**Caged indoor mini quadcopter: product brief**

**Who it is for**
- Beginners from eight years up, flying in a living room among furniture and people.
- We sell through retail chains that reopen our price every year, so the cost must still have room to fall after launch.

**What it does**
- A small toy quadcopter with its four rotors in cages.
- Holds its own height, flips on command, and backs away from a wall or a hand on all four sides.
- Stops its motors when a blade is held or the craft lies upside down.

**Targets**
- Volume: 200,000 a year.
- Size: at most 150 x 150 x 50 mm.
- Mass: at most 60 g, ready to fly.
- Flight: 6 minutes on a charge.
- Full lift: 1.6 times its own weight.
- Factory cost: at most 9 euros, without handset and charger.

**What it must bear**
- A landing at 40 g on its feet.
- A bump into a wall at 20 g.
- A thumb pressing on top with 20 N.
- A fall of 1 m onto a hard floor, after which it still flies.
- Dry indoor use.

**Safety**
- Toy rules, EN 71-1.
- The battery door opens only with a tool, and nothing comes loose that a child could swallow.
- The closed door bears a pull of 50 N for ten seconds.

**What it must work with**
- Our USB charging lead: one 3.7 V lithium cell, BT2.0 two-way socket, charged outside the craft.
- Our 2.4 GHz handset.

**Design reasoning**

**What flight asks of each rotor**

I plan for 51 g. Hover then needs 0.051 × 9.81 / 4 = 0.125 N per rotor, and full lift 0.2 N. A 40 g landing puts 5 N on each of four feet; a 20 g bump puts 10 N on one ring.

Six minutes means that every watt in hover counts, so propeller and drive come first.

**Main choices**

| Choice | Taken | Alternative | Why it loses |
|---|---|---|---|
| Rotor size | 55.2 mm propellers, 131 mm craft | 64 mm, 149 mm craft | The frames, about 20 g, grow by (74/65)² to 26 g. Hover power goes with weight^1.5 / diameter: 1.12^1.5 × 55/64 = 1.02, no gain |
| Drive | 7 mm motor, geared 2.6:1 | Same motor, direct | 0.95 N mm in hover takes 2.1 A, not 0.95 A. Copper heat is 2.1² × 0.64 = 2.8 W, not 0.6 W |
| Motor | Brushed, one transistor each | Brushless | Six transistors per motor; the 9 euro aim rules it out |
| Cell | 28.5 x 20 x 8.5 mm | 38 x 20 mm, flatter | Even on a diagonal, in a 0.9 mm wall, its ends reach 0.8 mm under the propeller discs |
| Cage | Part of both frames | Separate top grilles | Five mouldings instead of one to make and fit |
| Sensing | Infrared lamps and receivers | Four distance-measuring chips | They see dark cloth better, but cost more |

**Four rings round a small hull**

The rotor axes form a 66 mm square. Rings of 65 mm leave 1 mm between neighbours, and a small nose fills each gap. The propeller discs end 19.1 mm from the middle of the craft. The battery tub is a 33 mm rounded square on the diagonals, so its sides clear the discs by 2.5 mm. The 29 mm main board lies above the cell, and the sensor board sits under a turret.

**The geared drive**

- Wheel and pinion have 26 and 10 teeth of module 0.3, so the axes are 5.4 mm apart. That leaves 0.6 mm of plastic between the motor seat and the bush seats behind their lead-ins.
- At 1.45 A the rotor gets (1.45 − 0.07) × 0.47 × 2.6 × 0.88 = 1.48 N mm, which is what full lift needs at 14,900 rpm.
- The motor's back voltage is then 1.91 V. The cell must give 1.91 + 1.45 × 0.775 + 5.8 × 0.1 = 3.61 V.
- The tooth force is 1.48 / 3.9 = 0.38 N. The upper bush sees about 0.5 N on 1.46 x 2 mm, or 0.2 MPa at 1.1 m/s, which is light duty for oiled bronze.
- One mount holds motor and bushes, so the gear centres don't depend on the large, flexible frame.
- Two propellers of each hand balance the torque. A dot marks each B blade and the arm of its ring.

**A cage in two mouldings**

Each ring has twelve round 0.9 mm ribs above. Below are seven struts and an arm that hides the motor leads from above. The blade tips clear the clips and bosses inside the ring by about 1.5 mm. Eight pegs locate the rims, eight clips keep their outer sides shut, and four screws join the frames.

**Seeing a wall**

A 3 mm infrared lamp shines from each nose. Four 38 kHz receivers look out of the turret, with baffles between them. The block that marks the front shades about a quarter of the front receiver's view, so its lamp gets 25 mA instead of 17 mA.

**A door that stays shut**

The door slides 1.3 mm to put a rigid hood over a lug; one captive M1.6 screw stops it sliding back. Screw and hood lie on opposite sides of the middle, so a central 50 N pull splits into about 27 and 23 N. A foam pad presses on the cell and gives way when it swells.

**Pieces and processes**

At 200,000 a year moulds pay for themselves. Both frames are shaped to open without slides: windows and vents are formed where the mould halves meet.

| Piece | Material | Process |
|---|---|---|
| Upper frame, lower frame, battery door | PP | Injection moulded |
| Leg | PP | Injection moulded, two slides |
| Propellers A, B | PP | Injection moulded, parted along the camber |
| Motor mount, pinion | PA6 | Injection moulded |
| Rotor gear | Acetal (POM) | Injection moulded |
| Rotor shaft | Stainless steel 420 | Cold headed, knurled, hardened, ground |
| Main board, sensor board | FR4 | Etched, populated |
| Cell pad, barometer foam | Foam | Die cut |

Bought: motors, bushes, cell, connectors, lamps, receivers, barometer, switch, fifteen identical 1.4 x 4 tapping screws, and the door's screw and insert. The cell is made to order, because no stock size of this capacity fits the tub.

**Wires**

Motor leads turn under the motor, rise in a chute on the leg and run under the arm into the hull. Lamp leads stay inside the deck. A board-to-board header connects as the frames close, so no wire joins them. The cell's socket hangs on a 37 mm pigtail and is plugged outside the bay. The aerial is a 30 mm quarter-wave wire.

**Assembly and service**

1. Build four drives aside: bushes, shaft, gear, motor with pinion, leg.
2. Fit insert, pad and drives to the lower frame, then the main board and motor plugs.
3. Push on the propellers, with a pin backing each shaft through the leg.
4. Fit sensor board and lamps to the upper frame, close the frames and drive four screws.
5. Fit cell, connector and door.

To change a propeller, undo four screws and press the eight clips inward. It needs the same backing pin.

**Check against the brief**

| Target | Verdict |
|---|---|
| 200,000 a year | Not shown: the processes suit it, but four drives per craft make 800,000 a year, and mould cavities and assembly stations for them must be planned |
| 150 x 150 x 50 mm | Met: 131 x 131 x 44.5 mm |
| 60 g | To be tested: 51 g planned, which leaves 9 g in hand for the closer cage, the stronger struts and legs and any larger cell |
| 6 minutes | At risk, to be tested: 0.38 Ah / 3.8 A = 6.0 min at the upper estimate of current, with no reserve for the closer cage and stronger struts. Unless the current proves lower, the cell must grow thicker, into the room under the tub, by an amount to be worked out from the measured current and the new cage, struts and legs; the model still has the 8.5 mm cell |
| 1.6 times its weight | To be tested: at 51 g it needs 3.61 V from the cell, and more once cage, struts and legs are heavier; about 1.5 times at 3.5 V |
| 9 euros | Not costed. Brushed motors, infrared lamps, frames without slides and one common screw serve it. Room for the cost to fall after launch isn't shown either, until parts, moulds and labour are priced |
| Holding height, flips | To be tested; barometer and inertial sensor fitted |
| Avoidance on four sides | To be tested; weakest in front |
| Motor stop | To be tested; a resettable fuse per motor backs the firmware |
| 40 g landing | To be tested: 5 N shared equally by eight members gives 0.63 × 23 / 2 / 0.32 = 23 MPa in a strut, but the foot stands off-centre, so the inboard ones carry more. With yield at about 30 MPa, their load must be calculated first and their section sized for it |
| 20 g bump, 20 N thumb | To be tested. On a standing craft the thumb puts 20 / 4 = 5 N on each foot, as the 40 g landing does but for longer, so the new struts must be sized for that too |
| 1 m fall | Missed: the propeller rises with its leg and meets the ribs after about 4 mm; stopped within that, the fall averages at least 1000 / 4 = 250 g. Against the 40 g landing that is 23 × 250 / 40, or about 140 MPa in a strut, and PP yields at about 30 MPa. The slender legs may stay bent too, so struts and legs must both be made stronger, to sections still to be worked out; this adds mass |
| Dry indoor use | To be tested: the gears run open, and fluff can reach them |
| EN 71-1 | Missed: a small finger can reach a blade, as told below. How close the cage must stand has still to be worked out; the toy tests come after that |
| Door needs a tool | Met: captive screw |
| Nothing comes loose | To be tested: the legs only snap on, and are small |
| 50 N on the door | To be tested: the hood is estimated to draw back up to 0.85 mm of its 1.2 mm overlap |
| Charging lead | Met: BT2.0, 3.7 V |
| 2.4 GHz handset | To be tested for reach |

One more danger: the outer openings of the grille are about 9.5 by 12 mm, the one over each hub is 13 mm across, and those between the struts are wider. A small finger can reach a blade. Closer ribs would add mass and block air, but light blades and the motor stop help only once a finger is hit. Ribs, hoops and struts must stand so close, above and below, that a child's finger can't touch a blade; lift and flight time then have to be worked out again.

To the buyer: the model that follows has neither the closer cage nor the stronger struts and legs. Both hold up its release, the first because a child could be hurt, the second because the craft must still fly after a fall.

design.py (build123d, millimetres) builds the pieces and their assembly, and ends with product, the parts list, where each made piece names the folder of its shop programs. Its other words: bodies: what moves as one, the first standing still; joins: how the copies of a body hold; joints: a tree, each at 0 in the pose drawn; couples: gears, screws, belts and cables; followers: pushed along until they touch; cables: drawn only; order: each copy with the way it comes from, and how far; show: about six seconds of the product at work; limbs: a latch, tab or flap that bends as part of its piece; yearly: how many are made in a year; spec: the ratings, loads, sizes and flows of such a product; lead: screwed in along its way; drives: what moves each axis; balances: it walks, flies, swims or balances; tolerances: datums, sizes and fits that matter, by piece. Part 1 of 2:

FILE: design.py
"""X26 caged mini quadcopter with geared rotors and infrared obstacle sensing."""
import math
from functools import cache

from build123d import *


# ---- Layout. A ring's own frame has its origin on the rotor axis and +X outward along the diagonal.
HEIGHT = 44.5
ROTOR_SQUARE = 66
ARM = ROTOR_SQUARE / math.sqrt(2)  # middle of the craft to a rotor axis
DIAGONALS = (45, 135, 225, 315)  # rear left, rear right, front right, front left
WALL = 0.9
DRAFT = 0.6
SLOPE = math.tan(math.radians(DRAFT))
CRUSH = 0.09  # interference on the flats and crests of moulded seats and pegs
LATCH_PLAY = 0.2  # behind every barb, so that it closes at any tolerance

# ---- Rings
SEAM = 34.5
RIM_R, BORE_R = 32.5, 30
RIM_BOTTOM, RIM_SHOULDER, RIM_ROUND = 30.6, 37.3, 3.8
SEAM_STEP = 0.2  # the upper frame stands back from the lower one, whose ledge marks the seam
RIM_BOSS_ANGLES, CLIP_ANGLES = (-105, 105), (-37, 37)  # pegs locate the halves of a rim, and clips hold its outer side shut
RIM_BOSS_AT, RIM_BOSS_W, RIM_BOSS_T, RIM_BOSS_TOP = 30.4, 3.8, 2.5, 37
PEG_AT, PEG_D, PEG_FLATS, PEG_L = 30.6, 1.3, 1.12, 2
CLIP_R, CLIP_T, CLIP_W, CLIP_HEAD_W, CLIP_CATCH, CLIP_END, CLIP_BITE = 29.1, 0.8, 2.6, 4.8, 31.1, 30.1, 0.5
SLOT_L, SLOT_H, SLOT_Z = 15.5, 2, 33  # lamp and cooling slot from the hull into each ring
SLOT_NOTCH_W, SLOT_NOTCH_Z = 2.2, 31

# ---- Grilles and struts
RIBS, RIB_D, HOOP_D = 12, 0.9, 1.05
HOOPS = ((7, 41.05), (20, 40.55))  # radius, height
RIB_END = (30.6, 37)
STRUT_ANGLES = (-135, -90, -45, 0, 45, 90, 135)
STRUT_W, STRUT_H = 1, 1.8
STRUT_LINE = ((6, 22), (14, 22.4), (22, 23.9), (27.2, 26.9), (31, 32.5))

# ---- Deck, noses and turret
DECK_R, HULL_ROOM_R = 45, 39.2
CROWN = ((0, 38.5), (42.3, 37.4, 820), (DECK_R - SEAM_STEP, SEAM, 3.2))
NOSE_END = 46
NOSE_ROWS = ((41.7, 4, 2.85), (44, 3.35, 2.8), (NOSE_END, 2.6, 2.5))  # station, half width, half height
BELL = ((0, HEIGHT), (3.5, 43.6, 7.4), (9.5, 40.4), (13.5, 39.25, -12), (24, 37.8))
TURRET_R = 11
STAR_ROOT_W, STAR_TIP_W, STAR_END = 9.6, 6.6, 23.5
WINDOW_W, WINDOW_AT, WINDOW_SILL, SILL_UNDER = 5, 6.8, 38.9, 38.05
LINTEL = ((3.1, 42.65), (3.6, 42.7), (5.8, 41.55), (7.5, 41))  # the roof thins over each window, which so opens 1 mm above the front block
VENTS, VENT_PITCH, VENT_W, VENT_TOP = 4, 11.5, 1.2, 39.3  # on each eave; pitch in degrees
BLOCK_AT, BLOCK_W, BLOCK_L, BLOCK_TOP = 13.3, 3.1, 3.7, 40.2  # marks the front
BUTTON_AT, BUTTON_D, BUTTON_TOP = 12.8, 2.2, 39.5
TONGUE_W, TONGUE_ROOT, TONGUE_GAP = 3, 19.2, 0.7
TONGUE_UNDER = ((13.9, 38), (14.2, 38.17), (16, 38.17), (TONGUE_ROOT + 0.2, 37.7), (TONGUE_ROOT + 0.9, 37.3))  # thins it to 0.7
SHUT_OFF = 0.15  # how far the core passes a wall to open a window in it

# ---- Tub and battery bay, square to the diagonals: u toward the rear left rotor, v toward the rear right
TUB = Rot(0, 0, 45)
TUB_W, TUB_CORNER, TUB_BOTTOM, DOOR_SEAM = 33, 8, 19, 24.5
BELLY = ((18, DOOR_SEAM), (24, 29, 14), (33, RIM_BOTTOM))
DOOR_DRAFT, DOOR_ROUND, DOOR_FLOOR = 4, 2.1, 1.2
BAY_TOP, SHELF_TOP = 29.7, 30.5
PLUG_WAY_W, PLUG_WAY_FROM = 4.2, 12.4  # the motor plugs pass through the shelf
BAY_W, BAY_R = TUB_W - 2 * WALL, TUB_CORNER - WALL
HOOK_ANGLE, HOOK_W, HOOK_T, HOOK_CHEEK, HOOK_ROOF = 12, 4.6, 1, 1.9, 1.4  # the door's hook stands this far round the tub's corner
LUG_W, LUG_T, LUG_H, DOOR_SLIDE = 4, 1.35, 1.3, 1.3  # a pull of 50 N bows the door, and draws its hook back by 0.85 at most
DOOR_SCREW, DOOR_BOSS_D = (-7, 13.2), 5.2
DOOR_SCREW_D, DOOR_SCREW_L, DOOR_SCREW_THREAD, DOOR_SCREW_HEAD, DOOR_SCREW_WAIST_D, CAPTIVE_D = 1.6, 6, 2.4, (3.2, 1.3), 1.15, 1.4  # M1.6
DOOR_SCREW_SEAT = DOOR_SEAM + DOOR_SCREW_THREAD - DOOR_SCREW_L
INSERT_D, INSERT_L, INSERT_HOLE_D = 2.6, 3, 2.3  # the hole is moulded 0.3 under the insert, which melts its way in
CELL_L, CELL_W, CELL_T, CELL_BOARD_L = 28.5, 20, 8.5, 3
CELL_Z, CELL_PLAY = TUB_BOTTOM + DOOR_FLOOR, 0.2
CELL_STOP_V, CELL_STOP_W, CELL_STOP_END = 4.75, 4.9, 22.5
PAD = (9.4, 9.4, 3)  # squeezed by a quarter on a new cell, and by half on one that has swollen 9%
PAD_POCKET_W, PAD_POCKET_TOP = 9, CELL_Z + CELL_T + 0.75 * PAD[2]
MARK_D, MARK_H, MARK_X = 1.4, 0.25, -25  # a dot on each B propeller and on the arm of its ring

# ---- Screws: tapping 1.4 x 4, all
SCREW_D, SCREW_L, SCREW_HEAD_D, SCREW_HEAD_H = 1.4, 4, 2.7, 1.16
PILOT_D, PILOT_DEPTH, CLEAR_D, SINK_D, BOSS_D, SINK_BOSS_D = 1.1, 3.8, 1.6, 2.9, 3, 4.3
FRAME_SCREW_AT, FRAME_SCREW_Z = 25, 30.3
BOARD_SCREW_AT = 16.8

# ---- Drive
MODULE, GEAR_TEETH, PINION_TEETH, SHIFT, BACKLASH = 0.3, 26, 10, 0.3, 0.1  # the pinion is shifted out, the wheel in
MOTOR_X = -MODULE * (GEAR_TEETH + PINION_TEETH) / 2
MOTOR_D, MOTOR_L, MOTOR_SHAFT_OUT, MOTOR_FACE = 7, 16, 4.5, 20.5
BUSH_BORE, BUSH_D, BUSH_L, BUSH_PROUD = 1.5, 2.5, 2, 0.1
RUN_PLAY, END_PLAY = 0.04, 0.3  # the play comes off the journal, whose shoulder stops the gear and so sets the end play
JOURNAL_D, COLLAR_D, COLLAR_H = BUSH_BORE - RUN_PLAY, 2, 0.6
SHAFT_D, SHAFT_TOP = 1, 34.6
KNURL_D, KNURL_Z, KNURL_TEETH, KNURL_DEPTH = 1.1, (23, 26.2), 12, 0.06  # straight, under the gear; it passes the bushes freely
GEAR_BORE, PINION_BORE = 1.02, 0.95  # the gear slips over the propeller's seat and bites on the knurl
BORE_BAND, KNURL_BAND = (-0.03, 0.03), (-0.03, 0.015)  # limits on the bores of propeller, gear and pinion, and on the knurl's crests
GEAR_Z, GEAR_W, GEAR_BOSS_D, GEAR_COVE, GEAR_SEAT_D, GATE_RELIEF = 22.7, 1.5, 3.7, 0.5, 2.2, 0.2
PINION_Z, PINION_W, TOOTH_LEAD = 22.2, 3.5, 0.4
LEG_TOP, MOUNT_TOP, HOUSING_TOP = 13.4, 21.4, 22.3
GEAR_FOOT, COLLAR_TOP = HOUSING_TOP + BUSH_PROUD + END_PLAY / 3, LEG_TOP - BUSH_PROUD - 2 * END_PLAY / 3
MOUNT_D, HOUSING_D, PINION_WAY_D, SHAFT_WAY_D = 9.6, 4, 4.2, 1.9
PLATE = ((-3, 4), (-1.5, 5.78), (2.2, 5.78), (3.7, 2.8))  # half outline of the mount's top plate, which clocks it in the cradle
PLATE_HOLE, PLATE_HOLE_D = (1.2, 3.6), 1.5
OUTER_SCREW_X, INNER_SCREW_X, OUTER_EAR_BOTTOM, INNER_EAR_BOTTOM = 5.9, -12.4, 14.4, 17.4
SPIGOT_D, SPIGOT_L = 3, 0.8  # the cradle's outer boss enters the mount's ear and holds it while the screws are driven
BARB_W, BARB_OUT, BARB_TOP, BARB_H = 1.8, 0.5, 18.8, 1.3
CRADLE = ((7.4, 1.8), (3.4, 6.8), (-7.6, 6.8), (-15, 1.9))  # half outline
CRADLE_BOTTOM, CRADLE_TOP, CRADLE_BOSS_TOP = 18.8, 23.1, 23.9
SPIGOT_END = CRADLE_BOTTOM - SPIGOT_L
WIRE_ARM_W, WIRE_WAY_W = 3, 1.4
WIRE_ARM_TOP = ((-14.2, 22.8), (-17, 24.3, -5.1), (-30.4, 26.7))
WIRE_ARM_UNDER = ((-30.4, DOOR_SEAM), (-19.4, 22.2), (-16.5, CRADLE_BOTTOM, 4.6))
LEG_TOP_D, LEG_END_D, LEG_END, FOOT_D = 9.4, 8.6, 2.1, 3
CUP_D, CUP_BOTTOM = 3.9, 8.7
ANVIL_WAY_D = 1.4  # a pin backs the rotor shaft through the cup while a propeller is pushed on
LEG_SLOT_AT, LEG_SLOT_W, LEG_SLOT_Z = 2.3, 1.2, (2.8, 11)
TAB_W, TAB_T, TAB_Z = 3.7, 0.85, (11.4, 20.1)

# ---- Propeller
PROP_D, BLADES = 55.2, 3
HUB_D, HUB_BOTTOM, HUB_WAIST, HUB_TOP, HUB_SINK_D, HUB_SINK = 4.7, 26.6, 30, 35.5, 2.5, 1.9
HUB_GUIDE_D, HUB_GRIP_D, HUB_GRIP_L = 1.04, 0.95, 2  # tight over the bore's whole band, and short, so that it goes on and off by hand
CAMBER, BLADE_EDGE = 0.11, 0.65
# station, leading edge y and z, trailing edge y and z, thickness: the twisted sheet that the planform trims
BLADE_ROWS = ((1, 2, 34.3, -2.2, 30.8, 1.3), (5.5, 3.9, 34.1, -5.7, 27.9, 1.1), (10, 4.9, 33.8, -7.3, 27, 1.05), (14.5, 4.9, 33.6, -6.5, 28.3, 0.95),
              (19, 4.4, 33.4, -5.3, 29.9, 0.9), (23.5, 3.7, 33.2, -4.1, 31.2, 0.85), (28, 2.9, 33, -3, 32.1, 0.8))
LEADING_EDGE = ((1.5, 1.2), (5, 3.2), (10, 4.5), (16, 4.4), (24.8, 3.1))
TRAILING_EDGE = ((24.8, -3.4), (9.7, -7), (1.5, -0.9))
BLADE_POSE = (23, 29, 23, 15)

# ---- Electronics, all
BOARD_W, BOARD_CORNER, BOARD_T, BOARD_Z, BOARD_HOLE_D = 29, 2, 0.8, 32, 1.6
BOARD_TOP = BOARD_Z + BOARD_T
SENSOR_BOARD_D, SENSOR_BOARD_Z, SENSOR_TAB_END, SENSOR_TAB_W, SENSOR_PEG_AT, SENSOR_PEG_D = 21, 37, 11.4, 6.6, 8.4, 1.2
SENSOR_BOARD_TOP = SENSOR_BOARD_Z + BOARD_T
RECEIVER_AT, RECEIVER_W, RECEIVER_T, RECEIVER_H, LENS_D = 3.7, 4.2, 2.2, 3.9, 2
LENS_H = RECEIVER_H - LENS_D / 2 - 0.05  # the lens's axis passes 0.45 above the front block
LED_D, LED_L, LED_FLANGE_D, LED_FLANGE_T, LED_AT, LED_LEAD_PITCH, LED_LEAD_L = 3, 5.2, 3.8, 1, 40.6, 2.54, 3  # T-1 lamp
STACK_AT, STACK_PITCH, STACK_WAYS, STACK_W, STACK_SOCKET_H, STACK_BASE_H, PIN_W, PIN_L = 8.2, 1.27, 4, 3, 3, 1, 0.4, 2.4  # two rows, board to board
EZ_PITCH, EZ_W, EZ_L, EZ_H, EZ_WALL = 1.2, 4.2, 4.5, 1.55, 0.4  # Molex Pico-EZmate, plugged from above, 2.5 A
MOTOR_SOCKET_AT, EMITTER_SOCKET_AT = 11.2, 9.3
BT_PITCH, BT_W, BT_T, BT_H, BT_GRIP, BT_PLUG_OUT = 2.5, 6.2, 3, 6, 4.8, 4.5  # BT2.0 cell connector, 9 A
FENCE_T, FENCE_U, FENCE_L, FENCE_END = 0.85, BT_PLUG_OUT / 2, 12.6, 20.6  # a fence on each side of the cell; the long one parts it from the connector
PIGTAIL_AT = (-6.3, -13.1)  # where the cell socket's leads leave the main board
STOW_V, STOW_Z, STOW_RIB_U = -(CELL_W + BT_T) / 2 - CELL_PLAY - FENCE_T, 24.3, 2.55  # socket and plug lie on edge beside the cell
SWITCH_W, SWITCH_L, SWITCH_H, KEY_D, KEY_H, KEY_STROKE, KEY_GAP = 2.8, 4.2, 1.4, 1.6, 0.5, 0.2, 0.05
BAROMETER_AT, BAROMETER, BAROMETER_FOAM = (-11.4, -6.2), (2.5, 2, 0.95), (4, 4, 2)
MOTOR_WIRE_D, SIGNAL_WIRE_D, CELL_WIRE_D = 0.6, 0.4, 1
EMITTER_WIRE_D = MOTOR_WIRE_D  # 30 AWG, the thinnest that a Pico-EZmate terminal crimps

ON_BASE = (Align.CENTER, Align.CENTER, Align.MIN)
HANGING = (Align.CENTER, Align.CENTER, Align.MAX)


# ---------------------------------------------------------------- Sketch and feature helpers
def section(*points, plane=Plane.XZ):
    """A closed outline. A third number is the radius of the arc that leads to that point; a positive one runs clockwise."""
    with BuildSketch(plane) as sketch:
        with BuildLine():
            for a, b in zip(points, points[1:] + points[:1]):
                RadiusArc(a[:2], b[:2], b[2]) if len(b) > 2 else Line(a[:2], b[:2])
        make_face()
    return sketch.sketch


def turned(*points):
    """An outline of radii and heights, revolved about Z."""
    with BuildPart() as body:
        revolve(section(*points), Axis.Z)
    return body.part


def slab(width, *points, widest=None):
    """An outline in XZ, extruded to both sides. With widest, the sides are drafted upward and downward from that height."""
    with BuildPart() as body:
        extrude(section(*points), width / 2 + 0.1 * (widest is not None), both=True)
        if widest is not None:
            half, narrow = width / 2, width / 2 - 20 * SLOPE
            sides = section((half, widest), (narrow, widest + 20), (-narrow, widest + 20), (-half, widest), (-narrow, widest - 20), (narrow, widest - 20), plane=Plane.YZ)
            extrude(sides, ARM, both=True, mode=Mode.INTERSECT)
    return body.part


def post(d, root, tip):
    """A boss or a cored hole: d across at the height of its root, drafted toward its tip."""
    return turned((0, root), (d / 2, root), (d / 2 - abs(tip - root) * SLOPE, tip), (0, tip))


def pilot(mouth, way, depth=PILOT_DEPTH):
    """A tapping screw's cored hole with its lead-in, going up (1) or down (-1) from its mouth."""
    r = PILOT_D / 2
    return turned((0, mouth), (r + 0.2, mouth), (r, mouth + way * 0.3), (r, mouth + way * depth), (0, mouth + way * depth))


def crush_seat(d, mouth, floor):
    """A seat for a round part d across: a lead-in, and six flats that crush, with room between them."""
    way = math.copysign(1, floor - mouth)
    with BuildPart() as seat:
        with BuildSketch(Plane.XY.offset(mouth)):
            Circle(d / 2 + 0.03)
            RegularPolygon((d - CRUSH) / 2, 6, major_radius=False, mode=Mode.INTERSECT)
        extrude(amount=abs(floor - mouth), dir=(0, 0, way))
        add(turned((0, mouth), (d / 2 + 0.15, mouth), (d / 2 - 0.1, mouth + way * 0.45), (0, mouth + way * 0.45)))
    return seat.part


def sink(seat, way, depth, clear_d=CLEAR_D, sink_d=SINK_D):
    """Clearance hole and counterbore for a screw whose head lies on the upper (1) or lower (-1) side of its seat."""
    far, near = seat - way * (WALL + 0.3), seat + way * depth
    return turned((0, far), (clear_d / 2, far), (clear_d / 2, seat), (sink_d / 2, seat), (sink_d / 2 + depth * SLOPE, near), (0, near))


def block(x0, x1, width, root, tip):
    """A rib or pocket from x0 to x1, drafted from the height of its root toward its tip."""
    with BuildPart() as body:
        with BuildSketch(Plane.XY.offset(root)):
            with Locations(((x0 + x1) / 2, 0)):
                Rectangle(abs(x1 - x0), width)
        extrude(amount=abs(tip - root), dir=(0, 0, tip - root), taper=DRAFT)
    return body.part


def square(width, corner, root, tip, draft=DRAFT):
    """A rounded square in the tub's frame, drafted from the height of its root toward its tip."""
    with BuildPart() as body:
        with BuildSketch(Plane.XY.offset(root)):
            RectangleRounded(width, width, corner)
        extrude(amount=abs(tip - root), dir=(0, 0, tip - root), taper=draft)
    return body.part


def both_sides(half):
    return (*half, *((x, -y) for x, y in reversed(half)))


def rings():
    return PolarLocations(ARM, 4, DIAGONALS[0])


def in_tub(u, v, z=0):
    return TUB * Pos(u, v, z)


# ---------------------------------------------------------------- Shared by both frames
@cache
def nose():
    """Flows out of the deck and the two rims beside it."""
    with BuildPart() as body:
        for x, half_width, half_height in NOSE_ROWS:
            with BuildSketch(Plane.YZ.offset(x)):
                with Locations((0, SEAM)):
                    Ellipse(half_width, half_height)
        loft()
        fillet(body.faces().sort_by(Axis.X)[-1].edges(), 0.4)
    return body.part


def nose_half(keep):
    with BuildPart() as body:
        add(nose())
        split(bisect_by=Plane.XY.offset(SEAM), keep=keep)
    return body.part


@cache
def emitter_seat(play):
    """Bore, flange groove with its lead-in, and lead way of a 3 mm lamp, half in each frame. The upper groove grips the flange."""
    r, flange, lead = LED_D / 2 + 0.05, LED_FLANGE_D / 2 + 0.05, LED_LEAD_PITCH / 2 + 0.35
    back, front = LED_AT - play, LED_AT + LED_FLANGE_T + play
    with BuildPart() as body:
        revolve(section((HULL_ROOM_R - 0.5, 0), (HULL_ROOM_R - 0.5, lead), (back, lead), (back, flange), (front, flange), (front, r), (NOSE_END + 0.5, r), (NOSE_END + 0.5, 0),
                        plane=Plane.XY.offset(SEAM)), Axis((0, 0, SEAM), (1, 0, 0)))
        add(slab(2 * flange - 0.2, (back - 0.3, SEAM), (back + 0.05, SEAM + 0.55), (front - 0.05, SEAM + 0.55), (front + 0.3, SEAM), (front - 0.05, SEAM - 0.55), (back + 0.05, SEAM - 0.55)))
    return body.part


def rim_boss(root, tip, dome):
    with BuildPart() as body:
        with BuildSketch(Plane.XY.offset(root)):
            with Locations((RIM_BOSS_AT, 0)):
                SlotOverall(RIM_BOSS_W, RIM_BOSS_T, rotation=90)
        extrude(amount=abs(tip - root), dir=(0, 0, tip - root), taper=2 * DRAFT * (1 if tip > root else -1))
        fillet(body.faces().sort_by(Axis.Z)[-1 if tip > root else 0].edges(), dome)
    return body.part


def on_rims(angles):
    return Locations([Rot(0, 0, d) * Pos(ARM, 0) * Rot(0, 0, a) for d in DIAGONALS for a in angles])


def rim_piece(width, widest, *points):
    """A short length of a profile that runs round the ring, on +X; its ends are drafted both ways from the height widest."""
    with BuildPart() as body:
        add(turned(*points).rotate(Axis.Z, 180))
        add(slab(width, (20, 20), (40, 20), (40, 50), (20, 50), widest=widest), mode=Mode.INTERSECT)
    return body.part


def slot_cutter(length, height, rounded=True):
    """Through the ring's wall where it faces the middle of the craft."""
    with BuildPart() as body:
        with BuildSketch(Plane.YZ.offset(-BORE_R + 2.5)):
            with Locations((0, SLOT_Z if rounded else SLOT_Z + height / 2)):
                SlotOverall(length, height) if rounded else Rectangle(length, height)
        extrude(amount=-4.5)
    return body.part


# ---------------------------------------------------------------- Upper frame
def rib_line():
    return Edge.make_three_point_arc(*((r, 0, z) for r, z in (*HOOPS, RIB_END)))


@cache
def grille():
    line = rib_line()
    with BuildPart() as rib:
        with BuildSketch(Plane(line @ 0, x_dir=(line % 0).cross(Vector(0, 1, 0)), z_dir=line % 0)):
            Circle(RIB_D / 2)
        revolve(axis=Axis(line.arc_center, (0, 1, 0)), revolution_arc=math.degrees(line.length / line.radius))
    with BuildPart() as body:
        with BuildSketch(Plane.XZ.rotated((0, 0, 180 / RIBS))):
            with Locations(*(Location(hoop, -90) for hoop in HOOPS)):
                Circle(HOOP_D / 2)
        revolve(axis=Axis.Z)
        with PolarLocations(0, RIBS):
            add(rib.part)
    return body.part


@cache
def upper_room():
    """The hollow under deck and turret, with the shut-offs that open windows and vents."""
    low, inner = SEAM - 0.5, BORE_R + 1
    with BuildPart() as lintel:
        add(turned((LINTEL[0][0], WINDOW_SILL), *LINTEL, (LINTEL[-1][0], WINDOW_SILL)).rotate(Axis.Z, 180))
        add(block(2, TURRET_R, WINDOW_W - 0.3, SILL_UNDER, HEIGHT), mode=Mode.INTERSECT)
    with BuildPart() as dome:
        add(turned((0, SENSOR_BOARD_Z - 0.2), (0, HEIGHT - 0.95), (3.1, 42.75, 6.5), (TURRET_R - 1, 39.1), (TURRET_R - 0.95, SENSOR_BOARD_Z - 0.2)))
        with PolarLocations(0, 4):
            add(lintel.part)
            add(block(WINDOW_AT + SHUT_OFF, TURRET_R + 1, WINDOW_W + 1.6, SILL_UNDER, HEIGHT), mode=Mode.SUBTRACT)
    with BuildPart() as room:
        add(turned((0, low), (0, SILL_UNDER), (14, SILL_UNDER), (20.5, 37.35), (HULL_ROOM_R - 0.05, 36.7), (HULL_ROOM_R, low)))
        with rings():
            add(turned((0, low), (inner, low), (inner + 0.05, 36.6), (inner + 0.4, 36.95), (39, 38.2), (0, 38.2)), mode=Mode.SUBTRACT)
        add(dome.part)
        with Locations(Rot(0, 0, 90)):
            add(slab(TONGUE_W + TONGUE_GAP, *TONGUE_UNDER, (TONGUE_UNDER[0][0], TONGUE_UNDER[-1][1])))
        with Locations([Rot(0, 0, d + (k - (VENTS - 1) / 2) * VENT_PITCH) for d in DIAGONALS for k in range(VENTS)]):
            add(block(TURRET_R - 1.6, TURRET_R + SHUT_OFF, VENT_W, SENSOR_BOARD_Z, VENT_TOP))
        with Locations(Rot(0, 0, -90)):
            add(block(BLOCK_AT - BLOCK_L / 2 + WALL, BLOCK_AT + BLOCK_L / 2 - WALL, BLOCK_W - 2 * WALL, SENSOR_BOARD_Z, BLOCK_TOP - WALL))
    return room.part


@cache
def turret():
    with BuildPart() as body:
        with BuildSketch(Plane.XY.offset(SENSOR_BOARD_Z)):
            Circle(TURRET_R)
            with PolarLocations(0, 4):
                Polygon(*both_sides(((STAR_END, STAR_TIP_W / 2), (5, STAR_ROOT_W / 2))), align=None)
        extrude(amount=HEIGHT)
        add(turned((0, SENSOR_BOARD_Z + 0.3), *BELL, (BELL[-1][0], SENSOR_BOARD_Z + 0.3)).rotate(Axis.Z, 45), mode=Mode.INTERSECT)
        with PolarLocations(0, 4):
            add(block(WINDOW_AT - 0.05, STAR_END, WINDOW_W + 0.1, HEIGHT, WINDOW_SILL), mode=Mode.SUBTRACT)
        with Locations(Rot(0, 0, -90)):
            add(block(BLOCK_AT - BLOCK_L / 2, BLOCK_AT + BLOCK_L / 2, BLOCK_W, SILL_UNDER, BLOCK_TOP))
        with Locations((0, BUTTON_AT)):
            add(turned((0, SILL_UNDER), (0, BUTTON_TOP), (BUTTON_D / 2 - 0.4, BUTTON_TOP), (BUTTON_D / 2, BUTTON_TOP - 0.4, 0.4), (BUTTON_D / 2, SILL_UNDER)))
    return body.part


def tongue_gap():
    """The U-shaped gap that frees the power button."""
    with BuildPart() as body:
        with BuildSketch(Plane.XY.offset(SENSOR_BOARD_Z - 0.5)):
            for width, mode in ((TONGUE_W + 2 * TONGUE_GAP, Mode.ADD), (TONGUE_W, Mode.SUBTRACT)):
                add(section((-width / 2, TONGUE_ROOT), (width / 2, TONGUE_ROOT), (width / 2, BUTTON_AT), (0, BUTTON_AT - width / 2, width / 2), (-width / 2, BUTTON_AT, width / 2), plane=Plane.XY), mode=mode)
        extrude(amount=4, dir=(0, 0, 1))
    return body.part


@cache
def peg():
    """Four crests that crush in the socket, with flats between them."""
    with BuildPart() as body:
        add(turned((0, SEAM), (PEG_D / 2, SEAM), (PEG_D / 2, SEAM - PEG_L + 0.3), (PEG_D / 2 - 0.2, SEAM - PEG_L), (0, SEAM - PEG_L)))
        Box(PEG_FLATS, PEG_FLATS, HEIGHT, align=ON_BASE, mode=Mode.INTERSECT)
    return body.part


@cache
def rim_clip():
    """A springy stem down the inside of the lower rim; the two wings of its head snap under the lugs there, and let go when it is pushed inward."""
    back, top = CLIP_R + CLIP_T, RIM_BOSS_TOP
    with BuildPart() as body:
        add(rim_piece(CLIP_W, CLIP_CATCH, (CLIP_R, CLIP_CATCH), (CLIP_R + 0.06, top - 0.7), (back, top, 0.75), (PEG_AT, top), (PEG_AT, SEAM), (back + 0.06, SEAM), (back, CLIP_CATCH)))
        add(rim_piece(CLIP_HEAD_W, CLIP_CATCH, (CLIP_R, CLIP_CATCH), (back, CLIP_CATCH), (back - 0.01, CLIP_END + 0.5), (back - 0.3, CLIP_END), (CLIP_R + 0.02, CLIP_END)))
        add(rim_piece(CLIP_HEAD_W + 0.4, SEAM, (back + 0.02, SEAM), (back + 0.05, top - 0.1), (PEG_AT, top - 0.1), (PEG_AT, SEAM)))  # drafts the rim above the wings
    return body.part


def slot_tongue():
    """Fills the upper half of the notch in the lower frame, and closes the slot."""
    with BuildPart() as body:
        add(turned((BORE_R + 0.05, SLOT_Z), (BORE_R + 0.05, SEAM), (BORE_R + 0.9, SEAM), (BORE_R + 0.9, SLOT_Z)))
        add(slot_cutter(SLOT_L + 2, 2, rounded=False), mode=Mode.INTERSECT)
        add(slot_cutter(SLOT_L, SLOT_H), mode=Mode.SUBTRACT)
    return body.part


@cache
def make_upper_frame():
    boss_end = FRAME_SCREW_Z + WALL
    with BuildPart() as frame:
        # Deck, noses and the four rims
        add(turned((0, SEAM), *CROWN).rotate(Axis.Z, 45))
        with PolarLocations(0, 4):
            add(nose_half(Keep.TOP))
        with rings():
            add(turned((0, SEAM), (0, 37.95), (BORE_R - 0.1, 37.95), (RIM_R - SEAM_STEP, SEAM, RIM_ROUND)))
        with rings():
            add(turned((0, SEAM), (BORE_R + 0.05, SEAM), (BORE_R, RIM_SHOULDER), (BORE_R + 0.45, 37.75, 0.5), (37, 38.75), (0, 38.75)), mode=Mode.SUBTRACT)
        add(turret())
        add(upper_room(), mode=Mode.SUBTRACT)
        add(tongue_gap(), mode=Mode.SUBTRACT)
        with PolarLocations(0, 4):
            add(emitter_seat(-CRUSH / 2), mode=Mode.SUBTRACT)
        with rings():
            add(grille())
            add(slot_tongue())
        # Rim bosses
        with on_rims(RIM_BOSS_ANGLES):
            add(rim_boss(SEAM, RIM_BOSS_TOP, 0.6))
            with Locations((PEG_AT, 0)):
                add(peg())
        with on_rims(CLIP_ANGLES):
            add(rim_clip())
        # Bosses for the frame screws
        with PolarLocations(FRAME_SCREW_AT, 4):
            add(post(BOSS_D + 0.1, 37.5, boss_end))
            add(pilot(boss_end, 1, 5.6), mode=Mode.SUBTRACT)
        # Boss, light baffles, rests and peg for the sensor board, and the button's plunger
        with BuildPart(mode=Mode.PRIVATE) as baffles:
            with PolarLocations(0, 4, 45):
                add(block(0.5, TURRET_R - 3, 0.85, HEIGHT, SENSOR_BOARD_TOP))
            add(post(BOSS_D + 0.1, HEIGHT, SENSOR_BOARD_TOP))
            add(turned((0, SEAM), (0, HEIGHT - 0.5), (3.3, 43.15, 7), (TURRET_R - 1, 39.45), (TURRET_R - 1, SEAM)), mode=Mode.INTERSECT)
        add(baffles.part)
        with PolarLocations(SENSOR_PEG_AT, 2):
            add(post(SENSOR_PEG_D + 0.8, SILL_UNDER + 0.2, SENSOR_BOARD_TOP))
        with Locations((SENSOR_PEG_AT, 0)):
            add(post(SENSOR_PEG_D, SENSOR_BOARD_TOP, SENSOR_BOARD_Z - 0.3))
        add(pilot(SENSOR_BOARD_TOP, 1, 5), mode=Mode.SUBTRACT)
        with Locations((0, BUTTON_AT)):
            add(post(KEY_D, SILL_UNDER + 0.3, BOARD_TOP + SWITCH_H + KEY_H + KEY_GAP))
    return frame.part


# ---------------------------------------------------------------- Lower frame
def strut_line():
    return Edge.make_spline([(r, 0, z) for r, z in STRUT_LINE])


@cache
def strut():
    line = strut_line()
    with BuildPart() as body:
        with BuildSketch(Plane(line @ 0, x_dir=(0, 1, 0), z_dir=line % 0)):
            Ellipse(STRUT_H / 2, STRUT_W / 2, rotation=90)
        sweep(path=line)
    return body.part


def cradle_body(inset=0):
    """The cradle's outline, or with inset its opening; the wall thins downward."""
    with BuildPart() as body:
        with BuildSketch(Plane.XY.offset(CRADLE_TOP + 0.5 * bool(inset))):
            Polygon(*both_sides(CRADLE), align=None)
            if inset:
                offset(amount=-inset, kind=Kind.INTERSECTION)
        extrude(amount=CRADLE_TOP - CRADLE_BOTTOM + bool(inset), dir=(0, 0, -1), taper=-DRAFT if inset else DRAFT)
    return body.part


def wire_way():
    """The channel under the wire arm and through the tub's wall."""
    return slab(WIRE_WAY_W + 0.15, (-14.68, 17), (-14.7, 20.4), (-18.4, 23.5, -4.2), (-30.1, 25.85), (-31.3, 27.6, 2.6), (-31.4, 17), widest=17)


@cache
def cradle():
    """Struts, the cradle for a motor mount, and the wire arm to the tub."""
    with BuildPart() as arm:
        add(slab(WIRE_ARM_W, *WIRE_ARM_TOP, *WIRE_ARM_UNDER, (WIRE_ARM_TOP[0][0], CRADLE_BOTTOM)))
        back = [face for face in arm.faces() if face.normal_at().Z > 0.5]
        fillet([edge for face in back for edge in face.edges() if abs(edge.center().Y) > 1], 0.5)
    with BuildPart() as body:
        add(cradle_body())
        with Locations([Rot(0, 0, a) for a in STRUT_ANGLES]):
            add(strut())
        add(arm.part)
        add(cradle_body(1), mode=Mode.SUBTRACT)
        with Locations((OUTER_SCREW_X, 0)):
            r, top = SPIGOT_D / 2, GEAR_Z - 0.5
            add(turned((0, top), (r + 0.05, top), (r, SPIGOT_END + 0.3), (r - 0.2, SPIGOT_END), (0, SPIGOT_END)))
            add(pilot(SPIGOT_END, 1, 4.4), mode=Mode.SUBTRACT)
        with Locations((INNER_SCREW_X, 0)):
            add(post(SINK_BOSS_D + 0.3, MOUNT_TOP, CRADLE_BOSS_TOP))
            add(sink(MOUNT_TOP + WALL, 1, 2), mode=Mode.SUBTRACT)
    return body.part


@cache
def lower_room():
    """The hollow of the hull; it dips to core out the belly behind the tub's corners."""
    inner = BORE_R + 1
    with BuildPart() as room:
        add(turned((0, SHELF_TOP), (20.1, SHELF_TOP), (20.15, 28.1), (23.6, 29.95, 15), (26, SHELF_TOP), (33, RIM_BOTTOM + WALL), (HULL_ROOM_R - 0.05, RIM_BOTTOM + WALL), (HULL_ROOM_R, SEAM + 0.5), (0, SEAM + 0.5)))
        with rings():
            add(turned((0, 27.5), (inner + 0.08, 27.5), (inner, SEAM + 0.5), (0, SEAM + 0.5)), mode=Mode.SUBTRACT)
        with PolarLocations(FRAME_SCREW_AT, 4):
            add(post(SINK_BOSS_D + 0.1, 27.5, FRAME_SCREW_Z + WALL), mode=Mode.SUBTRACT)
        with Locations(TUB):  # the roof over the cell pad
            add(square(PAD_POCKET_W + 1.7, 1.3, SHELF_TOP - 0.1, PAD_POCKET_TOP + SHELF_TOP - BAY_TOP), mode=Mode.SUBTRACT)
    return room.part


def lower_bore(bottom=DOOR_SEAM - 1, top=SEAM + 0.5):
    radius = lambda z: BORE_R + 0.05 - (SEAM - z) * 2 * SLOPE
    return turned((0, bottom), (radius(bottom), bottom), (radius(top), top), (0, top))


def slot_notch():
    """In the middle of the slot's lower edge."""
    return block(-BORE_R - 1.5, -BORE_R + 1, SLOT_NOTCH_W, SLOT_Z, SLOT_NOTCH_Z)


@cache
def clip_lugs():
    """A ramp on each side of a clip's stem."""
    tip, under = CLIP_R + CLIP_T - CLIP_BITE, CLIP_CATCH + LATCH_PLAY
    with BuildPart() as body:
        add(rim_piece(CLIP_HEAD_W, under, (PEG_AT, under), (tip, under), (tip + 0.01, under + 0.4), (BORE_R + 0.1, SEAM - 0.6), (PEG_AT, SEAM - 0.6)))
        add(block(CLIP_R, RIM_R, CLIP_W + 0.3, SEAM, RIM_BOTTOM), mode=Mode.SUBTRACT)
    return body.part


def shelf_openings():
    """For the motor plugs and the cell's socket."""
    with BuildPart() as body:
        with PolarLocations(0, 4, DIAGONALS[0]):
            add(block(PLUG_WAY_FROM, BAY_W / 2 - 0.1, PLUG_WAY_W, BAY_TOP - 0.2, SHELF_TOP + 0.2))
        with Locations(in_tub(*PIGTAIL_AT)):
            add(block(-BT_W / 2 - 0.2, BT_W / 2 + 0.2, BT_T + 0.2, BAY_TOP - 0.2, SHELF_TOP + 0.2))
    return body.part


HOOK = Pos(TUB_W / 2 - TUB_CORNER, TUB_CORNER - TUB_W / 2) * Rot(0, 0, HOOK_ANGLE - 90)  # in the tub's frame, on the corner's centre, +X outward
LUG_TIP = BAY_R - LUG_T


def lug_steel():
    """Comes down through the shelf to form the top of the door's lug."""
    with BuildPart() as body:
        with Locations(TUB * HOOK):
            add(block(LUG_TIP - 0.4, TUB_CORNER, LUG_W + 0.8, SHELF_TOP + 0.2, DOOR_SEAM + LUG_H))
        with Locations(TUB):
            add(square(BAY_W + 0.1, BAY_R + 0.05, SHELF_TOP + 0.3, DOOR_SEAM), mode=Mode.INTERSECT)
    return body.part


@cache
def bay_fittings():
    """In the tub's frame: what places the cell and stows its connector, each with a lead-in. The end stops reach into the door and guide it."""
    top, end, side, wall = BAY_TOP + 0.1, CELL_L / 2 + CELL_PLAY, CELL_W / 2 + CELL_PLAY, BAY_W / 2
    face, ledge = -STOW_V + BT_T / 2 - 0.02, STOW_Z + BT_W / 2
    fence = lambda tip: slab(FENCE_L, (side - 0.07, top), (side + FENCE_T + 0.08, top), (side + FENCE_T - 0.02, tip + 0.6), (side + FENCE_T - 0.15, tip), (side + 0.25, tip), (side + 0.03, tip + 0.6), widest=top)
    with BuildPart() as body:
        with Locations([Rot(0, 0, a) * Pos(0, v) for a in (0, 180) for v in (-CELL_STOP_V, CELL_STOP_V)]):
            add(slab(CELL_STOP_W, (end - 0.05, top), (wall + 0.3, top), (wall + 0.3, DOOR_SEAM), (wall - 0.1, DOOR_SEAM), (wall - 0.27, CELL_STOP_END), (end + 0.4, CELL_STOP_END),
                     (end + 0.02, CELL_STOP_END + 0.8), widest=top))
        with Locations(Pos(FENCE_U, 0) * Rot(0, 0, 90)):
            add(fence(DOOR_SEAM))
        with Locations(Pos(-FENCE_U, 0) * Rot(0, 0, -90)):
            add(fence(FENCE_END))
            with GridLocations(0, BT_H + BT_PLUG_OUT + 1.1, 1, 2):
                add(slab(0.7, (side + 0.4, top), (side + FENCE_T + 0.52, top), (side + FENCE_T + 0.43, FENCE_END + 1.4), (side + 0.4, FENCE_END + 0.6), widest=top))
        with Locations([Pos(u, 0) * Rot(0, 0, -90) for u in (-STOW_RIB_U, STOW_RIB_U)]):
            add(slab(0.8, (face - 0.75, top), (wall + 0.3, top), (wall + 0.3, DOOR_SEAM), (face + 0.4, DOOR_SEAM), (face + 0.02, DOOR_SEAM + 0.6), (face, ledge), (face - 0.7, ledge)))
    return body.part


@cache
def make_lower_frame():
    with BuildPart() as frame:
        # Hull with its belly, noses, the four rims and the tub
        add(turned((0, DOOR_SEAM), *BELLY, (DECK_R - 2.5, RIM_BOTTOM), (DECK_R, SEAM, -5), (0, SEAM)).rotate(Axis.Z, 45))
        with PolarLocations(0, 4):
            add(nose_half(Keep.BOTTOM))
        with rings():
            add(turned((0, RIM_BOTTOM), (RIM_R - 1.2, RIM_BOTTOM), (RIM_R - 0.5, RIM_BOTTOM + 0.65, -0.7), (RIM_R, SEAM), (0, SEAM)))
        with rings():
            add(lower_bore(), mode=Mode.SUBTRACT)
        with Locations(TUB):
            add(square(TUB_W + 0.1, TUB_CORNER, BAY_TOP, DOOR_SEAM))
        add(lower_room(), mode=Mode.SUBTRACT)
        with PolarLocations(0, 4):
            add(emitter_seat(0.15), mode=Mode.SUBTRACT)
        with rings():
            add(cradle())
            add(wire_way(), mode=Mode.SUBTRACT)
            add(slot_cutter(SLOT_L + 2.1, 2, rounded=False), mode=Mode.SUBTRACT)
            add(slot_cutter(SLOT_L, SLOT_H), mode=Mode.SUBTRACT)
            add(slot_notch(), mode=Mode.SUBTRACT)
        (x0, z0, _), (x1, z1) = WIRE_ARM_TOP[1:]
        back = z0 + (z1 - z0) * (MARK_X - x0) / (x1 - x0)
        with PolarLocations(ARM + MARK_X, 2, DIAGONALS[0]):
            add(post(MARK_D, back - 0.3, back + MARK_H))
        with on_rims(CLIP_ANGLES):
            add(clip_lugs())
        # Rim bosses
        socket = (PEG_D - CRUSH) / 2
        with on_rims(RIM_BOSS_ANGLES):
            add(rim_boss(SEAM, RIM_BOTTOM + 0.1, 0.4))
            with Locations((PEG_AT, 0)):
                add(turned((0, SEAM), (socket + 0.15, SEAM), (socket, SEAM - 0.2), (socket, SEAM - PEG_L - 0.8), (0, SEAM - PEG_L - 0.8)), mode=Mode.SUBTRACT)
        # Battery bay with the pad's pocket, the door's lug and its screw boss
        with Locations(TUB):
            add(square(BAY_W, BAY_R, DOOR_SEAM, BAY_TOP), mode=Mode.SUBTRACT)
            add(square(PAD_POCKET_W, 0.5, BAY_TOP - 0.1, PAD_POCKET_TOP), mode=Mode.SUBTRACT)
        add(shelf_openings(), mode=Mode.SUBTRACT)
        add(lug_steel(), mode=Mode.SUBTRACT)
        with Locations(TUB):
            add(bay_fittings())
        with Locations(TUB * HOOK):
            add(slab(LUG_W, (BAY_R + 0.3, DOOR_SEAM), (LUG_TIP, DOOR_SEAM), (LUG_TIP + 0.01, DOOR_SEAM + LUG_H - 0.1), (LUG_TIP + 0.1, DOOR_SEAM + LUG_H), (BAY_R + 0.3, DOOR_SEAM + LUG_H)))
        with Locations(in_tub(*DOOR_SCREW) * Rot(0, 0, 90)):
            add(post(DOOR_BOSS_D, BAY_TOP + 0.1, DOOR_SEAM))
            add(block(0.3, BAY_W / 2 - DOOR_SCREW[1] + 0.3, DOOR_BOSS_D - 0.4, BAY_TOP + 0.1, DOOR_SEAM))
            r = INSERT_HOLE_D / 2
            add(turned((0, DOOR_SEAM), (INSERT_D / 2, DOOR_SEAM), (r, DOOR_SEAM + 0.3), (r - 0.05, BAY_TOP - 0.2), (0, BAY_TOP - 0.2)), mode=Mode.SUBTRACT)
        # Posts for the main board and seats for the frame screws
        with PolarLocations(BOARD_SCREW_AT, 2, 90):
            add(post(BOSS_D, SHELF_TOP - 0.1, BOARD_Z))
            add(post(BOSS_D, BAY_TOP + 0.1, BOARD_Z - PILOT_DEPTH - 0.7))
            add(block(0.8, 2.8, 1.6, BAY_TOP + 0.1, BOARD_Z - PILOT_DEPTH - 0.7))
            add(pilot(BOARD_Z, -1), mode=Mode.SUBTRACT)
        with PolarLocations(FRAME_SCREW_AT, 4):
            add(sink(FRAME_SCREW_Z, -1, 2), mode=Mode.SUBTRACT)
    return frame.part


# ---------------------------------------------------------------- Battery door
HOOK_FACE, HOOK_Z = LUG_TIP - 0.1, DOOR_SEAM + LUG_H + 0.1


def door_shape(inset=0):
    """The door's outside, or with inset its hollow."""
    with BuildPart() as body:
        add(square(TUB_W - 2 * inset, TUB_CORNER - inset, DOOR_SEAM, TUB_BOTTOM + inset * DOOR_FLOOR / WALL, DOOR_DRAFT))
        fillet(body.faces().sort_by(Axis.Z)[0].edges(), DOOR_ROUND - inset)
    return body.part


def hook_recess():
    """Runs up the door's side and ends under the hook's roof, where the frame's lug lies."""
    with BuildPart() as body:
        with Locations(HOOK):
            add(slab(HOOK_W + 0.15, (HOOK_FACE - 0.08, TUB_BOTTOM - 1), (HOOK_FACE, HOOK_Z), (BAY_R - 0.2, HOOK_Z), (BAY_R + 0.15, HOOK_Z + 0.3), (TUB_CORNER + 1, HOOK_Z + 0.3),
                     (TUB_CORNER + 1, TUB_BOTTOM - 1), widest=TUB_BOTTOM - 1))
    return body.part


@cache
def make_battery_door():
    """Slides on toward its hook, and the captive screw keeps it from sliding back."""
    with BuildPart() as hook:
        add(door_shape(WALL / 2))
        add(square(BAY_W - 0.2, BAY_R - 0.1, DOOR_SEAM - 0.5, HOOK_Z + HOOK_ROOF + 0.5))
        with Locations(HOOK):
            add(block(HOOK_FACE - HOOK_T - 0.08, TUB_CORNER + 1, HOOK_W + 2 * HOOK_CHEEK, TUB_BOTTOM, HOOK_Z + HOOK_ROOF), mode=Mode.INTERSECT)
    with BuildPart() as door:
        add(door_shape())
        add(door_shape(WALL), mode=Mode.SUBTRACT)
        # The hook is a rigid hood: a back, two cheeks and a roof
        add(hook.part)
        add(hook_recess(), mode=Mode.SUBTRACT)
        # Screw boss, with room above its lip for the whole thread to draw back into
        with Locations(DOOR_SCREW):
            add(post(DOOR_BOSS_D, CELL_Z + 0.3, DOOR_SEAM))
            add(turned((0, CELL_Z - 0.2), (DOOR_BOSS_D / 2 - 0.1, CELL_Z - 0.2), (DOOR_BOSS_D / 2, CELL_Z + 0.3), (0, CELL_Z + 0.3)))
            add(sink(DOOR_SCREW_SEAT, -1, 2, CAPTIVE_D, DOOR_SCREW_HEAD[0] + 0.3), mode=Mode.SUBTRACT)
            add(post(DOOR_SCREW_D + 0.3, DOOR_SEAM, DOOR_SCREW_SEAT + WALL), mode=Mode.SUBTRACT)
    return door.part


# ---------------------------------------------------------------- Motor mount and leg, in the ring's frame
def mount_plate(bottom, top):
    with BuildPart() as body:
        with BuildSketch(Plane.XY.offset(bottom)):
            Polygon(*both_sides(PLATE[::-1]), align=None)
        extrude(amount=top - bottom, dir=(0, 0, 1))
    return body.part


def motor_seat():
    with BuildPart() as seat:
        add(crush_seat(MOTOR_D, LEG_TOP, MOTOR_FACE))
        add(post(PINION_WAY_D, MOTOR_FACE, MOUNT_TOP))
    return seat.part


def shaft_way():
    """Each bush stops on a shoulder, and the shaft's collar or the gear keeps it there."""
    depth = BUSH_L - BUSH_PROUD
    with BuildPart() as way:
        add(post(SHAFT_WAY_D + 0.1, LEG_TOP + depth, HOUSING_TOP - depth))
        add(crush_seat(BUSH_D, LEG_TOP, LEG_TOP + depth))
        add(crush_seat(BUSH_D, HOUSING_TOP, HOUSING_TOP - depth))
    return way.part


@cache
def make_motor_mount():
    r = MOUNT_D / 2
    with BuildPart() as plate:
        add(mount_plate(MOTOR_FACE, MOUNT_TOP))
        sides = plate.faces().sort_by(Axis.Z)[-1].edges().sort_by(Axis.Y)
        chamfer([sides[0], sides[-1]], 0.35)
    with BuildPart() as mount:
        with Locations((MOTOR_X, 0)):
            add(turned((0, LEG_TOP), (r - 0.06, LEG_TOP), (r, BARB_TOP), (r, MOUNT_TOP - 0.3), (r - 0.3, MOUNT_TOP), (0, MOUNT_TOP)))
            with PolarLocations(0, 2, 90):
                add(slab(BARB_W, (r - 0.4, BARB_TOP - BARB_H - 0.6), (r + BARB_OUT, BARB_TOP - 0.3), (r + BARB_OUT, BARB_TOP), (r - 0.4, BARB_TOP)))
        add(plate.part)
        add(post(HOUSING_D + 0.1, MOUNT_TOP, LEG_TOP))
        add(post(HOUSING_D, MOUNT_TOP, HOUSING_TOP))
        # Outer ear, screwed up into the cradle
        add(block(1, PLATE[-1][0] + 0.3, 1.4, MOTOR_FACE + 0.1, OUTER_EAR_BOTTOM + 0.6))
        add(block(2, OUTER_SCREW_X - 1, 1.3, CRADLE_BOTTOM, OUTER_EAR_BOTTOM + 0.6))
        with Locations((OUTER_SCREW_X, 0)):
            add(post(SINK_BOSS_D, CRADLE_BOTTOM, OUTER_EAR_BOTTOM))
            add(post(SPIGOT_D + 0.02, CRADLE_BOTTOM, SPIGOT_END), mode=Mode.SUBTRACT)
            add(sink(SPIGOT_END - WALL, -1, 4), mode=Mode.SUBTRACT)
        # Inner ear, screwed from above
        add(block(INNER_SCREW_X, MOTOR_X - r + 0.8, 1.6, MOUNT_TOP - 0.4, INNER_EAR_BOTTOM))
        with Locations((INNER_SCREW_X, 0)):
            add(turned((0, INNER_EAR_BOTTOM), (0.7, INNER_EAR_BOTTOM), (BOSS_D / 2, INNER_EAR_BOTTOM + 1), (BOSS_D / 2, MOUNT_TOP), (0, MOUNT_TOP)))
            add(pilot(MOUNT_TOP, -1, 3.6), mode=Mode.SUBTRACT)
        # Seats for motor and bushes, and the slit that lets the leads out
        with Locations((MOTOR_X, 0)):
            add(motor_seat(), mode=Mode.SUBTRACT)
            add(block(-r - 1, -1, WIRE_WAY_W + 0.1, LEG_TOP - 0.1, INNER_EAR_BOTTOM - 1), mode=Mode.SUBTRACT)
        add(shaft_way(), mode=Mode.SUBTRACT)
        with Locations(*((x, y, MOUNT_TOP) for x, y in both_sides((PLATE_HOLE,)))):
            Hole(PLATE_HOLE_D / 2, WALL)
    return mount.part


MOTOR_END = MOTOR_FACE - MOTOR_L
CHUTE_TOP = CRADLE_BOTTOM - 0.1


def leg_room():
    """Room for the motor above a ledge that backs it, the chute for its leads, and the cup under the rotor shaft."""
    bore, ledge = MOTOR_D / 2 + 0.05, MOTOR_END - LATCH_PLAY
    with BuildPart() as room:
        with Locations((MOTOR_X, 0)):
            add(turned((0, WALL), (FOOT_D / 2 - 0.3, WALL), (bore - 0.57, LEG_END - 0.2), (bore - 0.52, ledge), (bore, ledge), (bore + 0.1, LEG_TOP - 0.3), (bore + 0.25, LEG_TOP), (0, LEG_TOP)))
        add(slab(WIRE_WAY_W + 0.3, (-7, 2.3), (-9.9, 4.6, 2.5), (-10, 13.1), (-14.6, 17.4), (-15.8, CHUTE_TOP), (-7, CHUTE_TOP), widest=CHUTE_TOP))
        add(post(COLLAR_D + 0.7, LEG_TOP, COLLAR_TOP - COLLAR_H - 0.5))
        add(post(ANVIL_WAY_D + 0.1, LEG_TOP, CUP_BOTTOM))
    return room.part

def leg_windows(side, reach=MOUNT_D):
    """Cooling slots and the tab's window on one side."""
    low, high = LEG_SLOT_Z
    with BuildPart() as body:
        with BuildSketch(Plane.XZ):
            with Locations(*((MOTOR_X + x, (low + high) / 2) for x in (-LEG_SLOT_AT, LEG_SLOT_AT))):
                SlotOverall(high - low, LEG_SLOT_W, rotation=90)
            with Locations((MOTOR_X, BARB_TOP + LATCH_PLAY)):
                Rectangle(BARB_W + 0.3, BARB_H + 1.2, align=(Align.CENTER, Align.MAX))
        extrude(amount=reach, dir=(0, side, 0))
    return body.part


@cache
def make_leg():
    top, foot, face = LEG_TOP_D / 2, LEG_END_D / 2, MOUNT_D / 2 + 0.05
    with BuildPart() as leg:
        add(slab(WIRE_WAY_W + 1.9, (-7, 1.45), (-10.7, 4.6, 3.3), (-10.85, 12.7), (-15.2, 16.8), (-16.7, CHUTE_TOP), (-14.3, CHUTE_TOP), (-13.3, INNER_EAR_BOTTOM - 0.1), (-7, INNER_EAR_BOTTOM - 0.1),
                 widest=CHUTE_TOP))
        with Locations((MOTOR_X, 0, LEG_TOP)):
            Cone(face, face + 10 * SLOPE, 10, align=ON_BASE, mode=Mode.SUBTRACT)
        with Locations((MOTOR_X, 0)):
            add(turned((0, 0), (FOOT_D / 2, 0), (foot - 0.5, LEG_END - 0.8), (foot, LEG_END, -1), (top, LEG_TOP), (0, LEG_TOP)))
            with PolarLocations(0, 2, 90):
                add(slab(TAB_W, (top - 0.7, TAB_Z[0] - 0.8), (face + TAB_T, LEG_TOP - 0.4), (face + TAB_T - 0.07, TAB_Z[1]), (face + 0.35, TAB_Z[1]), (face + 0.06, TAB_Z[1] - 0.5), (face, LEG_TOP),
                         (top - 0.7, LEG_TOP), widest=LEG_TOP))
        add(turned((0, CUP_BOTTOM), (1.2, CUP_BOTTOM), (1.6, CUP_BOTTOM + 0.38, -0.4), (CUP_D / 2, LEG_TOP), (0, LEG_TOP)))
        add(leg_room(), mode=Mode.SUBTRACT)
        for side in (1, -1):
            add(leg_windows(side), mode=Mode.SUBTRACT)
    return leg.part


# ---------------------------------------------------------------- Gears, shaft and propellers
def toothed(teeth, shift, backlash=0):
    """Involute spur outline, 20 degrees, with a tooth on +X and rounded roots."""
    pitch = MODULE * teeth / 2
    base, root, tip = pitch * math.cos(math.radians(20)), pitch - (1.25 - shift) * MODULE, pitch + (1 + shift) * MODULE
    thickness = MODULE * (math.pi / 2 + 2 * shift * math.tan(math.radians(20))) - backlash
    involute = lambda r: math.tan(a := math.acos(min(base / r, 1))) - a
    half = lambda r: thickness / 2 / pitch + involute(pitch) - involute(r)
    at = lambda r, a: (r * math.cos(a), r * math.sin(a))
    step = 2 * math.pi / teeth
    with BuildSketch() as sketch:
        with BuildLine():
            for a in (k * step for k in range(teeth)):
                for side in (-1, 1):
                    Line(at(root, a + side * half(base)), at(base, a + side * half(base)))
                    ThreePointArc(*(at(r, a + side * half(r)) for r in (base, (base + tip) / 2, tip)))
                Line(at(tip, a - half(tip)), at(tip, a + half(tip)))
                ThreePointArc(at(root, a + half(base)), at(root - 0.25 * MODULE, a + step / 2), at(root, a + step - half(base)))
        make_face()
    return sketch.sketch


def press_bore(d, bottom, top, lead):
    """Grips a shaft, which enters from below."""
    return turned((0, bottom), (d / 2 + lead, bottom), (d / 2, bottom + 0.3), (d / 2, top), (0, top))


def tooth_lead(teeth, shift, end, way):
    """The ring that is taken off the teeth at one end, upper (1) or lower (-1), so that they slide into mesh."""
    root, past = MODULE * (teeth / 2 + shift - 1.25) + 0.1, 1.5
    return turned((root, end), (root + past, end - way * TOOTH_LEAD * past / (2.25 * MODULE - 0.1)), (root + past, end))


def knurl(d, bottom, top):
    """The grooves of a straight knurl."""
    with BuildPart() as grooves:
        with BuildSketch(Plane.XY.offset(bottom)):
            with PolarLocations(d / 2, KNURL_TEETH):
                RegularPolygon(KNURL_DEPTH, 4)
        extrude(amount=top - bottom)
    return grooves.part


@cache
def make_rotor_gear():
    r, web, top = GEAR_BOSS_D / 2, GEAR_Z + GEAR_W, HUB_BOTTOM - GATE_RELIEF
    with BuildPart() as gear:
        with BuildSketch(Plane.XY.offset(GEAR_Z)):
            add(toothed(GEAR_TEETH, -SHIFT, BACKLASH), rotation=180 / GEAR_TEETH)
        extrude(amount=GEAR_W)
        add(tooth_lead(GEAR_TEETH, -SHIFT, GEAR_Z, -1), mode=Mode.SUBTRACT)
        add(turned((0, web), (r + GEAR_COVE, web), (r, web + GEAR_COVE, GEAR_COVE), (r - 0.03, top), (0, top)))
        add(post(GEAR_SEAT_D, top, HUB_BOTTOM))  # the propeller's seat, clear of its gates
        add(post(BUSH_D + 0.2, GEAR_Z, GEAR_FOOT))  # thrust face
        add(press_bore(GEAR_BORE, GEAR_FOOT, HUB_BOTTOM, 0.08), mode=Mode.SUBTRACT)
    return gear.part


@cache
def make_pinion():
    with BuildPart() as pinion:
        with BuildSketch(Plane.XY.offset(PINION_Z)):
            add(toothed(PINION_TEETH, SHIFT))
        extrude(amount=PINION_W)
        add(tooth_lead(PINION_TEETH, SHIFT, PINION_Z + PINION_W, 1), mode=Mode.SUBTRACT)
        add(press_bore(PINION_BORE, PINION_Z, MOTOR_FACE + MOTOR_SHAFT_OUT, 0.15), mode=Mode.SUBTRACT)  # blind: it stops on the shaft's end
    return pinion.part


@cache
def make_rotor_shaft():
    with BuildPart() as shaft:
        with Locations((0, 0, COLLAR_TOP)):
            Cylinder(COLLAR_D / 2, COLLAR_H, align=HANGING)
            Cylinder(JOURNAL_D / 2, GEAR_FOOT - COLLAR_TOP, align=ON_BASE)
            Cylinder(KNURL_D / 2, KNURL_Z[1] - COLLAR_TOP, align=ON_BASE)
            Cylinder(SHAFT_D / 2, SHAFT_TOP - COLLAR_TOP, align=ON_BASE)
        chamfer(shaft.edges().group_by(Axis.Z)[-1], 0.15)
        fillet(shaft.edges().group_by(Axis.Z)[0], 0.2)
        add(knurl(KNURL_D, *KNURL_Z), mode=Mode.SUBTRACT)
    return shaft.part


def camber_line(row, lift=0, edge=0):
    """Leading edge, middle and trailing edge of a station, raised by lift in the middle and by edge at the ends."""
    _, y0, z0, y1, z1, _ = row
    return (y0, z0 + edge), ((y0 + y1) / 2, (z0 + z1) / 2 + CAMBER * (y0 - y1) + lift), (y1, z1 + edge)


@cache
def blade():
    with BuildPart() as body:
        for row in BLADE_ROWS:
            upper, lower = (camber_line(row, side * row[5] / 2, side * BLADE_EDGE / 2) for side in (1, -1))
            with BuildSketch(Plane.YZ.offset(row[0])):
                with BuildLine():
                    Bezier(*through(upper))
                    Line(upper[2], lower[2])
                    Bezier(*through(lower[::-1]))
                    Line(lower[0], upper[0])
                make_face()
        loft()
        with BuildSketch(Plane.XY.offset(HUB_BOTTOM - 1)) as planform:
            with BuildLine():
                leading = Spline(*LEADING_EDGE)
                Spline(LEADING_EDGE[-1], (PROP_D / 2, 0), TRAILING_EDGE[0], tangents=(leading % 1, Vector(TRAILING_EDGE[1]) - Vector(TRAILING_EDGE[0])))
                Polyline(*TRAILING_EDGE, LEADING_EDGE[0])
            make_face()
            fillet(planform.vertices().sort_by(Axis.Y)[0], 0.8)
        extrude(amount=HUB_TOP - HUB_BOTTOM + 2, dir=(0, 0, 1), mode=Mode.INTERSECT)
    return body.part


def through(points):
    """Control points of the parabola through three points."""
    a, b, c = map(Vector, points)
    return a, b * 2 - (a + c) / 2, c


@cache
def make_propeller_a():
    """Turns anticlockwise, seen from above."""
    r, grip = HUB_D / 2, HUB_TOP - HUB_SINK - HUB_GRIP_L
    with BuildPart() as propeller:
        add(turned((0, HUB_BOTTOM), (r - 0.05, HUB_BOTTOM), (r, HUB_WAIST), (r - 0.06, HUB_TOP - 0.7), (r - 0.76, HUB_TOP, -0.7), (0, HUB_TOP)).rotate(Axis.Z, 180 / BLADES))
        with PolarLocations(0, BLADES):
            add(blade())
        add(post(HUB_SINK_D, HUB_TOP, HUB_TOP - HUB_SINK), mode=Mode.SUBTRACT)
        add(press_bore(HUB_GUIDE_D, HUB_BOTTOM, grip - 0.3, 0.3), mode=Mode.SUBTRACT)
        add(press_bore(HUB_GRIP_D, grip - 0.3, HUB_TOP - HUB_SINK, (HUB_GUIDE_D - HUB_GRIP_D) / 2), mode=Mode.SUBTRACT)
    return propeller.part
